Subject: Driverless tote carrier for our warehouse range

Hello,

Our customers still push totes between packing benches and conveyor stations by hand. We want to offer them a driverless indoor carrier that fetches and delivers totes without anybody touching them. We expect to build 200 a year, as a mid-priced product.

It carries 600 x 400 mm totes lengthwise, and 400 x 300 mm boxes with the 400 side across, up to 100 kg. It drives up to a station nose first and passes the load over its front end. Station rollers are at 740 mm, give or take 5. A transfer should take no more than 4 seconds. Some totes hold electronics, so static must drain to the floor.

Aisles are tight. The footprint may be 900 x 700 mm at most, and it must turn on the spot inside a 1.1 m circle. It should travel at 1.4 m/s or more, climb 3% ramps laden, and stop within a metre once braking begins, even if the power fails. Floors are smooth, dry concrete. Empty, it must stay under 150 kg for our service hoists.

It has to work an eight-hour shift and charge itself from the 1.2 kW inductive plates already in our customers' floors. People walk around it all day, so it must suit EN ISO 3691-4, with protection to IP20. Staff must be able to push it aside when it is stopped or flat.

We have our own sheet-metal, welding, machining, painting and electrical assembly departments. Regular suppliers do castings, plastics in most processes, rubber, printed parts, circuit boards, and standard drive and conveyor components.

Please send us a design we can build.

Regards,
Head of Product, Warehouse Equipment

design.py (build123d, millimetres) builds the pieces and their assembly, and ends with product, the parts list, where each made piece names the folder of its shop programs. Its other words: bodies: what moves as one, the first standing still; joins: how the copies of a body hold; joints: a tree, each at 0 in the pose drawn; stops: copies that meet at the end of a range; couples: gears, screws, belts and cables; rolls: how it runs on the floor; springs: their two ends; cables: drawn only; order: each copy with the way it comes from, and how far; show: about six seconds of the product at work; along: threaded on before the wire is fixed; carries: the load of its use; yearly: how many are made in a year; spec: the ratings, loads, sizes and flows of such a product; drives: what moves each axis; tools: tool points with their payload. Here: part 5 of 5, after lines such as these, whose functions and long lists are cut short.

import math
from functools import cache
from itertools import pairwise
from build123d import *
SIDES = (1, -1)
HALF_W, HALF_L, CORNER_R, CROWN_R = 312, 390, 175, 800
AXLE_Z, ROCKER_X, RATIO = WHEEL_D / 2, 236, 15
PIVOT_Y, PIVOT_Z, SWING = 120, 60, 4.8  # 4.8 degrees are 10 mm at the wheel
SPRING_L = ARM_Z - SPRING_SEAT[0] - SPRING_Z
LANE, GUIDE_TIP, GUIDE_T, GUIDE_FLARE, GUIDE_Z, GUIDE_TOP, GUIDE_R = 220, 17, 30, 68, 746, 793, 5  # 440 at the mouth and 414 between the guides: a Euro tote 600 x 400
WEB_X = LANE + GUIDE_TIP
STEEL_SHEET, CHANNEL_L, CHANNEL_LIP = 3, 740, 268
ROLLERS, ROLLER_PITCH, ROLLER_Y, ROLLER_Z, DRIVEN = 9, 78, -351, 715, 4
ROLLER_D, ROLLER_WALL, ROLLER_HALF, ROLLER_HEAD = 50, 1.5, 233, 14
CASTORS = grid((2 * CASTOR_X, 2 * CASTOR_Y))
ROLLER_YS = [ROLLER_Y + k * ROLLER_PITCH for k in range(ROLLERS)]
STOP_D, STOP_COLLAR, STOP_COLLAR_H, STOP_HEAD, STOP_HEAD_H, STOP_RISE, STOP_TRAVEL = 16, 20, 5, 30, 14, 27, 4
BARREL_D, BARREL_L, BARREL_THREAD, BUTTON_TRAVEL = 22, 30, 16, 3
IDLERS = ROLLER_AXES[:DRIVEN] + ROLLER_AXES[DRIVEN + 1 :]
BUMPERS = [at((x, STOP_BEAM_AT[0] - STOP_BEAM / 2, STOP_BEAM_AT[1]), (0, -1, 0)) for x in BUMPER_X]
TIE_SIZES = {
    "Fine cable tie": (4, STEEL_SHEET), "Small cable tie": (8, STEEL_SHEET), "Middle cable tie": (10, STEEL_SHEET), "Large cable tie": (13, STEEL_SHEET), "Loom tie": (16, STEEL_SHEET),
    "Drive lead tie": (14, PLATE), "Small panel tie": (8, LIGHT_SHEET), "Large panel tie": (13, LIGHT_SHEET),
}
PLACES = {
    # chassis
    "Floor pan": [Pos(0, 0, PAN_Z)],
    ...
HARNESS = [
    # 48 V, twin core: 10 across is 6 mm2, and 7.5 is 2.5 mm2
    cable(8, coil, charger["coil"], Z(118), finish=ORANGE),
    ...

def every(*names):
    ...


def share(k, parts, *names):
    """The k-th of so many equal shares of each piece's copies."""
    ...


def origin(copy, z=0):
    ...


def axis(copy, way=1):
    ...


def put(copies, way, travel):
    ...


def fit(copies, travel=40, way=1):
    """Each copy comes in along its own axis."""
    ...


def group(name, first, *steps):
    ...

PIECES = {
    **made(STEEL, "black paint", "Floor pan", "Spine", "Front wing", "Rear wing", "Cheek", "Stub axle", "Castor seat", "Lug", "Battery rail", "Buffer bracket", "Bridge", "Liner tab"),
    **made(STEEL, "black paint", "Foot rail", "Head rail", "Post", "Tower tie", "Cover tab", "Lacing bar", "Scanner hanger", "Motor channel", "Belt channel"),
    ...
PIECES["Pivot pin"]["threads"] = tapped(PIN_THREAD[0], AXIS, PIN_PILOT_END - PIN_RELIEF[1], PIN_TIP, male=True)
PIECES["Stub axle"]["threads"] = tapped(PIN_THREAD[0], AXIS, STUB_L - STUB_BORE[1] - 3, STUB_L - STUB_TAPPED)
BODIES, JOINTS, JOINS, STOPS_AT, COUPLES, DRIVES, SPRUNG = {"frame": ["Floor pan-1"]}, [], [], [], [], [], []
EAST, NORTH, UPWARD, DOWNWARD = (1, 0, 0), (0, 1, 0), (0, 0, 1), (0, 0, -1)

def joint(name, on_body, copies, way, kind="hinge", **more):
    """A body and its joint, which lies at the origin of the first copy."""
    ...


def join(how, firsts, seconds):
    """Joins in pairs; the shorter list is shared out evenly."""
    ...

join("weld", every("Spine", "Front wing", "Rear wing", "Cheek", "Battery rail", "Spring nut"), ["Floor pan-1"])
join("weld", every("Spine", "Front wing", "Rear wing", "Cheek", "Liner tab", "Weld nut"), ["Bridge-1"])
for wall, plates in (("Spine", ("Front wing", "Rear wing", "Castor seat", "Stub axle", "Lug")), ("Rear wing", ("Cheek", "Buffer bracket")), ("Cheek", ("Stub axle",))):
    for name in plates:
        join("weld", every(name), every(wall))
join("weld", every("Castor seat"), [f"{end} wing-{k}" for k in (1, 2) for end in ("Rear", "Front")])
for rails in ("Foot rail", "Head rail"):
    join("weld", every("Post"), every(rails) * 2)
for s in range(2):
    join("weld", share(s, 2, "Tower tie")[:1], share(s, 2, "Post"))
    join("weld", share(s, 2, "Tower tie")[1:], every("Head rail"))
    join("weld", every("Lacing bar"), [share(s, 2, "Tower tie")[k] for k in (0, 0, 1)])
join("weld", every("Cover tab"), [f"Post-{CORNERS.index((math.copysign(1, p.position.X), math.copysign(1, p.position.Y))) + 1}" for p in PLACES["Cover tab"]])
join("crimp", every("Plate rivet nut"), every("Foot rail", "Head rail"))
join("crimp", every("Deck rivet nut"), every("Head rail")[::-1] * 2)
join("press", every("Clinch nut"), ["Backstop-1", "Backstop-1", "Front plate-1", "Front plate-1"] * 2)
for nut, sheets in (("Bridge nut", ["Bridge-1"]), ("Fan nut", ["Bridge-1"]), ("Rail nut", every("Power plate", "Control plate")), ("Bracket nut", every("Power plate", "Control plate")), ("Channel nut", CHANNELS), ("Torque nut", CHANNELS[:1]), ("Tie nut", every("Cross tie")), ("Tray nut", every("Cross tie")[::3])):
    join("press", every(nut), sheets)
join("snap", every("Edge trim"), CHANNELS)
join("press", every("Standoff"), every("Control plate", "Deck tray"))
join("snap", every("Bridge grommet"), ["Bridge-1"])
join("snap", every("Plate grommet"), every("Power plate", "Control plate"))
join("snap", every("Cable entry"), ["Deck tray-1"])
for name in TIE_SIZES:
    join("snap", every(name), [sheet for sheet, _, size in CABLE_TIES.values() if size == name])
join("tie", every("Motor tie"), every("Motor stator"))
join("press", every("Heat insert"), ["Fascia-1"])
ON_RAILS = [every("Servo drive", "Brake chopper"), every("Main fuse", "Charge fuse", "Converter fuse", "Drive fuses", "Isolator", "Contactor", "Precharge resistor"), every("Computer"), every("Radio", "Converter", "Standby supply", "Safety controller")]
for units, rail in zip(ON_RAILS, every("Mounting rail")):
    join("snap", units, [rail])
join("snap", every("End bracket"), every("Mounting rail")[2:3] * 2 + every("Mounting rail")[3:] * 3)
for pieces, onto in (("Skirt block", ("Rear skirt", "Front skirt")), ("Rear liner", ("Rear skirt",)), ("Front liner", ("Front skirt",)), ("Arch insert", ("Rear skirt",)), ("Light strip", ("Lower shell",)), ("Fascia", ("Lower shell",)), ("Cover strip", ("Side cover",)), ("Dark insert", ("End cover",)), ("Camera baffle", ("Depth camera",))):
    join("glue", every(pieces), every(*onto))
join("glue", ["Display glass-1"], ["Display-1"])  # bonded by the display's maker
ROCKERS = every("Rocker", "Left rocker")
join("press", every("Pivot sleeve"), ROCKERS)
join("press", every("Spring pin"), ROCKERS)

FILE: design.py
for inner, outer in (("Pivot bush", "Pivot sleeve"), ("Shaft seal", "Bearing carrier"), ("Wheel bearing inner", "Wheel shaft")):
    join("press", every(inner), every(outer))
join("snap", every("Circlip"), every("Wheel shaft"))
join("overmould", every("Tread"), every("Wheel hub"))

WHEEL_SPEED, ROLLER_SPEED = 1310, 690  # degrees a second: 1.6 and 0.3 m/s
for k, hand in enumerate(("right", "left")):
    one, rocker, wheel, rotor = (lambda *names: share(k, 2, *names)), f"{hand} rocker", f"{hand} wheel", f"{hand} rotor"
    borne = one("Pivot sleeve", "Pivot bush", "Gearbox case", "Gearbox screw", "Motor stator", "Motor screw", "Brake coil", "Encoder head", "Bearing carrier", "Carrier screw", "Wheel bearing outer", "Bearing spacer", "Shaft seal", "Motor tie", "Spring pin")
    # The floor sets it, against its spring: the wheel bears 240 N when it has dropped by 10, and 460 N when it has risen by 10.
    joint(rocker, "frame", borne + [ROCKERS[k]] + one("Spring seat")[1:], EAST, range=[-SWING, SWING], holds_by="load")
    SPRUNG.append({"copy": f"Drive spring-{k + 1}", "from": ["frame", origin(f"Drive spring-{k + 1}")], "to": [rocker, origin(f"Drive spring-{k + 1}", SPRING_L)]})
    joint(wheel, rocker, one("Wheel hub", "Tread", "Hub screw", "Wheel shaft", "Wheel bearing inner", "Inner spacer", "Circlip", "Gearbox output"), EAST)
    joint(rotor, rocker, one("Motor rotor", "Gearbox input", "Brake disc", "Encoder disc"), EAST)
    STOPS_AT += [{"joint": rocker, "at": way * SWING, "between": [ROCKERS[k], *one(stop)]} for way, stop in zip(SIDES, ("Buffer rubber", "Rear wing"))]
    COUPLES.append({"follows": rotor, "drive": wheel, "ratio": RATIO, "between": one("Gearbox input", "Gearbox output"), "unit": True})
    # 1.1 N m x 15 x 0.94; the gearbox limits the peak. Laden, on a 3% slope at 0.6 m/s2, a wheel needs 8.4 N m, and 12 to stop at 1.5 m/s2.
    # Each brake gives 0.7 x 15 / 0.07 = 150 N at the tread. The tread bears 350 N, and half the braking force more in a stop from forward, which needs a friction of 0.4 laden.
    DRIVES.append({"joint": wheel, "by": one("Motor stator", "Motor rotor"), "rated": 15, "peak": 40, "speed": WHEEL_SPEED, "brake": True})
for k in range(1, len(CASTORS) + 1):
    joint(f"swivel {k}", "frame", [f"Castor fork-{k}"], UPWARD)
    joint(f"castor {k}", f"swivel {k}", [f"Castor wheels-{k}"], EAST)
PULLEYS = every("Roller tube")[:DRIVEN] + ["Motor roller shell-1"] + every("Roller tube")[DRIVEN:]
for k, pulley in enumerate(PULLEYS):
    joint(f"roller {k + 1}", "frame", [pulley], EAST)
for k in sorted(range(ROLLERS - 1), key=lambda k: abs(k + 0.5 - DRIVEN)):
    follower, driver = (k, k + 1) if k < DRIVEN else (k + 1, k)
    COUPLES.append({"follows": f"roller {follower + 1}", "drive": f"roller {driver + 1}", "between": [PULLEYS[follower], PULLEYS[driver]], "belt": f"Belt-{k + 1}"})
CONVEYOR = f"roller {DRIVEN + 1}"
# Moving the load takes 2 N m; holding it in a stop at 1.5 m/s2 takes 3.8, of which a belt passes 1.9. A tote grips the steel rollers up to 2 m/s2.
DRIVES.append({"joint": CONVEYOR, "by": every("Motor roller axle", "Motor roller shell"), "rated": 4, "peak": 7, "speed": ROLLER_SPEED, "brake": True})
joint("fan", "frame", ["Fan rotor-1"], UPWARD)
CAPS = every("Button cap", "Power button cap")
for name, head in zip(("rear stop", "right stop", "left stop", "reset", "brake release", "start", "power"), every("Stop head") + CAPS):
    joint(name, "frame", [head], axis(head, -1), "slide", range=[0, BUTTON_TRAVEL if head in CAPS else STOP_TRAVEL])
joint("key", "frame", ["Key-1"], axis("Key-1"), range=[-90, 0])


WEST, SOUTH = (-1, 0, 0), (0, -1, 0)


def side_wall(k):
    one, (out, inward) = (lambda *names: share(k, 2, *names)), ((s * SIDES[k], 0, 0) for s in SIDES)
    return [
        *group(f"front wing {k + 1}", one("Front wing"), put(one("Castor seat")[1:], SOUTH, 20)),
        *group(f"rear wing {k + 1}", one("Rear wing"), put(one("Cheek"), SOUTH, 20), put(one("Buffer bracket") + one("Castor seat")[:1], NORTH, 20)),
        *group(f"side wall {k + 1}", one("Spine"), put([f"@front wing {k + 1}", f"@rear wing {k + 1}"], out, 20), put(one("Stub axle"), out, 100), put(one("Lug")[:2], inward, 20), put(one("Lug")[2:], out, 20)),
    ]


def drive_unit(k):
    one, (out, inward) = (lambda *names: share(k, 2, *names)), ((s * SIDES[k], 0, 0) for s in SIDES)
    outers, inners, bushes = one("Wheel bearing outer"), one("Wheel bearing inner"), one("Pivot bush")
    return [
        *group(f"gear motor {k + 1}", one("Gearbox case", "Gearbox output", "Gearbox input"), put(one("Motor stator", "Motor rotor", "Brake coil", "Brake disc", "Encoder head", "Encoder disc"), inward, 60), fit(one("Motor screw"), 130)),
        *group(f"carrier {k + 1}", one("Bearing carrier"), put(one("Shaft seal"), out, 20), put([outers[1], inners[1]], inward, 50), put(one("Bearing spacer", "Inner spacer"), inward, 40), put([outers[0], inners[0]], inward, 30), put(one("Wheel shaft"), out, 70), put(one("Circlip"), inward, 30)),
        *group(f"wheel {k + 1}", one("Wheel hub"), [{"put": one("Tread"), "in_place": "poured"}]),
        *group(f"drive unit {k + 1}", ROCKERS[k], put(one("Pivot sleeve"), out, 80), fit(bushes), put(f"@gear motor {k + 1}", inward, 60), fit(one("Gearbox screw")), put(f"@carrier {k + 1}", out, 50), fit(one("Carrier screw"), 60),
               put(f"@wheel {k + 1}", out, 60), fit(one("Hub screw")), put(one("Spring pin"), DOWNWARD, 20), [{"put": one("Motor tie"), "in_place": "tied"}]),
        *put(f"@drive unit {k + 1}", out, 330), *fit(one("Pivot pin"), 140),
        *group(f"spring {k + 1}", one("Drive spring"), fit(one("Spring seat"), 20, -1)), {"put": [f"@spring {k + 1}"], "path": [[0, 0, -10], [SIDES[k] * 100, 0, 0]]}, *fit(one("Spring screw")),
    ]


def plate_group(k, name, *more):
    one = lambda *names: share(k, 2, *names)
    return [
        *group(f"camera {k + 1}", one("Camera bracket"), fit(one("Depth camera")), fit(one("Camera screw")), put(one("Camera baffle"), axis(f"{name}-1"), 20)),
        *group(name.lower(), f"{name}-1", fit(one("Rail nut", "Bracket nut"), 10), fit(one("Plate grommet"), 15), put(f"@camera {k + 1}", axis(f"{name}-1"), 20), fit(one("Bracket screw")), fit(one("Mounting rail"), 20), fit(one("Rail screw")), *more),
        *put(f"@{name.lower()}", axis(f"{name}-1"), 200), *fit(one("Plate screw")), *fit(ON_RAILS[2 * k] + ON_RAILS[2 * k + 1], 20),
    ]


def ties_in(*sheets):
    return fit([tie for tie, sheet, _ in JOINS if sheet in sheets and tie in every(*TIE_SIZES)], 10)


def device(body, moving, nut):
    return put([body, moving], axis(body), 40) + fit([nut], 30, -1)


def stop_button(k):
    return fit([f"Stop ring-{k}"], 10) + device(f"Stop body-{k}", f"Stop head-{k}", f"Stop nut-{k}") + fit([f"Stop contacts-{k}"], 30, -1)


EAR_NUTS, STAY_COPIES, MOTOR_ROLLER = every("Clinch nut"), every("Stay screw"), every("Motor roller axle", "Motor roller shell")
SCANNER_PARTS = every("Scanner foot", "Scanner body", "Scanner screen", "Scanner hood")
# Each screw of the drive units, castors, tower and deck frame, and each pivot pin, is set with a medium threadlocker
# The skirts and the scanner go on late, so that battery, drive units and scanner are changed with shell and deck in place; the battery is unplugged first, at its rear end.
# The upper covers go on last, after the deck's two leads are plugged into the board under its tray.
ORDER = [
    *group("bridge", "Bridge-1", fit(every("Weld nut", "Bridge nut", "Fan nut"), 10), put(every("Liner tab"), DOWNWARD, 20)),
    *side_wall(0), *side_wall(1),
    *group("chassis", "Floor pan-1", put(every("Battery rail", "Spring nut"), UPWARD, 20), put(["@side wall 1", "@side wall 2"], UPWARD, 20), put("@bridge", UPWARD, 60)),
    {"put": ["@chassis"]}, *ties_in("Bridge-1", *every("Cheek")),
    *[{"put": [f"Buffer stud-{k + 1}", f"Buffer rubber-{k + 1}"], "path": [[0, 0, -20], [s * 100, 0, 0]]} for k, s in enumerate(SIDES)],
    *drive_unit(0), *drive_unit(1),
    *[step for k in range(4) for step in put(share(k, 4, "Castor plate", "Castor fork", "Castor wheels"), DOWNWARD, 110)], *fit(every("Castor screw"), 100),
    {"put": ["Charge unit-1"], "path": [[0, 0, 45], [0, -350, 0]]}, *fit(every("Pan screw")), *group("coil", "Receiver coil-1", fit(["Coil shield-1"], 20), fit(every("Coil screw"))), *put("@coil", DOWNWARD, 60), *fit(every("Shield screw")),
    *group("battery", "Battery-1", put("Battery strap-1", NORTH, 20), fit(every("Battery screw"))), *put("@battery", NORTH, 360), *fit(every("Strap screw")),
    *fit(every("Bridge grommet"), 15), *put(every("Fan frame", "Fan rotor"), UPWARD, 20), *fit(every("Fan screw")), *fit(["Inertial sensor-1"]), *fit(every("Sensor screw")),
    {"put": ["Sounder-1"], "path": [[0, 0, -15], [150, 0, 0]]}, *fit(every("Sounder screw")),
    *group("tower", every("Foot rail"), put(every("Post"), UPWARD, 20), put(every("Head rail"), UPWARD, 20), fit(every("Tower tie"), 40, -1), fit(every("Cover tab"), 60), fit(every("Lacing bar"), 20), fit(every("Plate rivet nut", "Deck rivet nut"), 20)),
    *put("@tower", UPWARD, 60), *fit(every("Foot screw"), 50), *ties_in(*every("Lacing bar")),
    *plate_group(0, "Power plate"),
    *plate_group(1, "Control plate", fit(every("Standoff")[:4], 15, -1), fit(["Main board-1"], 20), fit(every("Board screw")[:4]), ties_in("Control plate-1")), *fit(every("End bracket"), 20),
    *group("fascia", "Fascia-1", fit(every("Heat insert"), 15), put(every("Display", "Display glass"), axis("Display-1"), 50), fit(["Display clamp-1"], 40, -1), fit(every("Unit screw")),
           stop_button(1), *[device(*parts) for parts in zip(every("Button body", "Key body"), [*CAPS, "Key-1"], every("Panel nut"))], put(every("Fascia stay"), UPWARD, 10), fit(STAY_COPIES[:2] + STAY_COPIES[3:5], 15)),
    *group("lower shell", "Lower shell-1", put("@fascia", SOUTH, 120), put("Light strip-1", DOWNWARD, 20)), *put("@lower shell", UPWARD, 430), *fit(every("Shell screw") + STAY_COPIES[2::3]),
    *group("front skirt", "Front skirt-1", put(share(1, 2, "Skirt block"), NORTH, 40), put("Front liner-1", UPWARD, 20)), *put("@front skirt", SOUTH, 420),
    *group("rear skirt", "Rear skirt-1", put(share(0, 2, "Skirt block"), SOUTH, 40), put("Rear liner-1", UPWARD, 20), fit(every("Arch insert"), 20, -1)), *put("@rear skirt", NORTH, 600), *fit(every("Skirt screw")),
    *group("scanner", "Scanner hanger-1", put(SCANNER_PARTS, SOUTH, 120), fit(every("Scanner screw"))), *put("@scanner", SOUTH, 140), {"put": every("Hanger screw"), "path": [[0, 0, 160], [0, -120, 0]]},
    *[step for k in (1, 2) for step in group(f"housing {k}", f"Deck housing-{k}", stop_button(k + 1))],
    *group("backstop", "Backstop-1", fit(EAR_NUTS[:2] + EAR_NUTS[4:6], 10)), *group("front plate", "Front plate-1", fit(EAR_NUTS[2:4] + EAR_NUTS[6:], 10)),
    *group("motor channel", "Motor channel-1", fit(share(0, 2, "Channel nut", "Edge trim") + every("Torque nut"), 10), fit(["Driver card-1"]), fit(every("Card screw")), ties_in("Motor channel-1")),
    *group("belt channel", "Belt channel-1", fit(share(1, 2, "Channel nut", "Edge trim"), 10), ties_in("Belt channel-1")),
    *[step for k, tie in enumerate(every("Cross tie")) for step in group(tie.lower(), tie, fit(share(k, 4, "Tie nut") + (share(k // 3, 2, "Tray nut") if k in (0, 3) else []), 10))],
    *group("deck", "Deck tray-1", fit(every("Standoff")[4:], 15, -1), fit(every("Cable entry"), 15), ties_in("Deck tray-1"), fit(["Deck board-1"], 20), fit(every("Board screw")[4:]), put(["@" + tie.lower() for tie in every("Cross tie")], UPWARD, 60), fit(every("Tray screw")),
           put("@motor channel", EAST, 40), put("@belt channel", WEST, 40), fit(every("Tie screw")),
           [{"put": MOTOR_ROLLER, "turn": {"at": [WEB_X + STEEL_SHEET / 2, ROLLER_YS[DRIVEN], ROLLER_Z], "axis": list(NORTH), "angle": 10}, "path": [[-15, 0, 2.6], [0, 0, 100]]}], fit(["Torque plate-1"]), fit(every("Torque screw")),
           *[put(share(k, len(IDLERS), "Roller axle", "Roller tube"), UPWARD, 100) for k in range(len(IDLERS))], [{"put": [belt], "in_place": "threaded"} for belt in every("Belt")], fit(every("Axle screw")),
           [{"put": every("Finger guard"), "path": [[30, 0, 0], [0, 0, 60]]}], fit(every("Guard screw")),
           put(["@backstop", "Stop beam-1"], NORTH, 70), fit(every("Beam screw")), *[fit(share(k, len(BUMPERS), "Bumper stud", "Bumper rubber")) for k in range(len(BUMPERS))], put("@front plate", SOUTH, 70),
           put(every("Ear spacer")[:2] + every("Ear spacer")[4:6], NORTH, 40), put(every("Ear spacer")[2:4] + every("Ear spacer")[6:], SOUTH, 40), fit(every("Ear screw")),
           put(every("Guide", "Left guide"), UPWARD, 60), fit(every("Guide screw")), fit(every("Photocell"), 50, -1), fit(every("Photocell nut")), put("@housing 1", EAST, 80), put("@housing 2", WEST, 80), fit(every("Housing screw"))),
    *put("@deck", UPWARD, 40), *fit(every("Deck screw"), 140),
    *[step for k, s in enumerate(SIDES) for step in group(f"side cover {k + 1}", f"Side cover-{k + 1}", fit(share(k, 2, "Cover strip"), 20, -1)) + put(f"@side cover {k + 1}", (s, 0, 0), 60)],
    *[step for k, e in enumerate(SIDES) for step in group(f"end cover {k + 1}", f"End cover-{k + 1}", put(f"Dark insert-{k + 1}", (0, -e, 0), 200)) + put(f"@end cover {k + 1}", (0, e, 0), 230)],
    *fit(every("Cover screw")),
]

PAYLOAD = 100
product = {
    "name": "Box-carrying autonomous mobile robot",
    "yearly": 200,
    "pieces": {name: PIECES[name] for name in PLACES},
    "bodies": BODIES,
    "joins": JOINS,
    "joints": JOINTS,
    "stops": STOPS_AT,
    "couples": COUPLES,
    "springs": SPRUNG,
    "drives": DRIVES,
    "rolls": {"along": [0, -1, 0], "wheels": [["right wheel", "Tread-1"], ["left wheel", "Tread-2"]] + [[f"castor {k + 1}", wheels] for k, wheels in enumerate(every("Castor wheels"))]},
    # The payload lies on the rollers. Its point is the top of the middle one, whose fixed axle takes it into the deck.
    "tools": [{"on": "Motor roller axle-1", "at": [0, ROLLER_YS[DRIVEN], ROLLER_Z + ROLLER_D / 2], "payload_kg": PAYLOAD}],
    "carries": [{"on": every("Roller tube", "Motor roller shell"), "newtons": 10 * PAYLOAD}],
    # Rails:
    #   48 V: battery, 30 Ah, with its own cut-off -> fuse 30 A -> isolating relay, worked by the key -> two contactors in series -> fuse block, all in 6 mm2;
    #         then 16 A and 2.5 mm2 to each servo drive (10 A at the motor's rating, 25 A for a second), and 10 A and 1.5 mm2 to the brake chopper.
    #         The first contactor closes 0.5 s before the second, and charges the drives through the 22 ohm resistor across the second: 2.2 A.
    #         The converter hangs on the isolator by 6 mm2, a fuse of 10 A and 2.5 mm2.
    #         The charge unit rectifies the coil's 1.2 kW (25 A) through 6 mm2 and a fuse of 32 A into the battery; the computer starts, limits and ends the charge over CAN.
    #   24 V: converter, 15 A -> main board, fused there for computer, safety controller, deck, outputs, and the radio with both drives' logic; 2.5 mm2.
    #         The drives' logic and encoders stay on in every stop. The standby supply lies in the computer's lead: it carries the computer through its
    #         shutdown when the key is turned off, and its "reserve" plug is always live.
    #   5 V:  regulator on the main board for its controller; the computer's USB for the cameras and the display.
    # Power button: the battery's on-off input. The battery tells the computer over CAN before it cuts off, and the computer may order that itself.
    # Each wheel motor: its servo drive's "motor" plug (orange); its encoder: the drive's "encoder" plug (green), passed on to the safety controller.
    # Each brake: fed on the main board through a diode from a safe output, and through another from the reserve by way of the release button and a force-guided relay.
    #   A safe output holds that relay open, and lets it close only for a press that begins at a monitored standstill, with the torque off. A press, a stuck button or a short
    #   under way is a safe stop 1, and the brakes fall in. Switched off, the relay is closed: so the robot can be pushed with a stop latched, the key off or the battery flat.
    # Motor roller, with its Hall sensors and brake: the driver card, fed from the deck board through two force-guided relays that are read back: the deck board.
    # Three stop buttons and scanner: two-channel inputs of the safety controller (yellow), with the reset button. Each stop is a safe stop 1: the drives ramp down
    #   at 1.5 m/s2 (0.85 m from 1.6 m/s), or in reverse at 0.5 from 0.3 m/s at most, then torque and brakes' feed go off. The roller's relays drop at once, and a stop button also opens both contactors after the ramp.
    # Fan, light strip and sounder: transistors on the main board.
    # Static: the antistatic rollers pass it through their axle screws to the deck, and on through tower, chassis and the conductive castors to the floor. The screws' seats are masked.
    "cables": HARNESS,
    "order": ORDER,
    "show": [
        {"light": True, "seconds": 0.4},
        {"move": {"roll": 500}, "seconds": 1.6},
        {"move": {CONVEYOR: 720}, "seconds": 1.4, "steady": True},
        {"move": {f"swivel {k + 1}": 180 for k in range(len(CASTORS))}, "seconds": 0.6},
        {"move": {"right wheel": -180, "left wheel": 180}, "seconds": 0.8},
        {"move": {f"swivel {k + 1}": 0 for k in range(len(CASTORS))}, "seconds": 0.4},
        {"move": {"roll": 0}, "seconds": 1.2},
    ],
    "spec": {"size": [2 * HALF_L, 2 * HALF_W, GUIDE_TOP], "grams": 110000, "volts": 48, "watts": 1100, "ip": 20, "run_hours": 8},
}
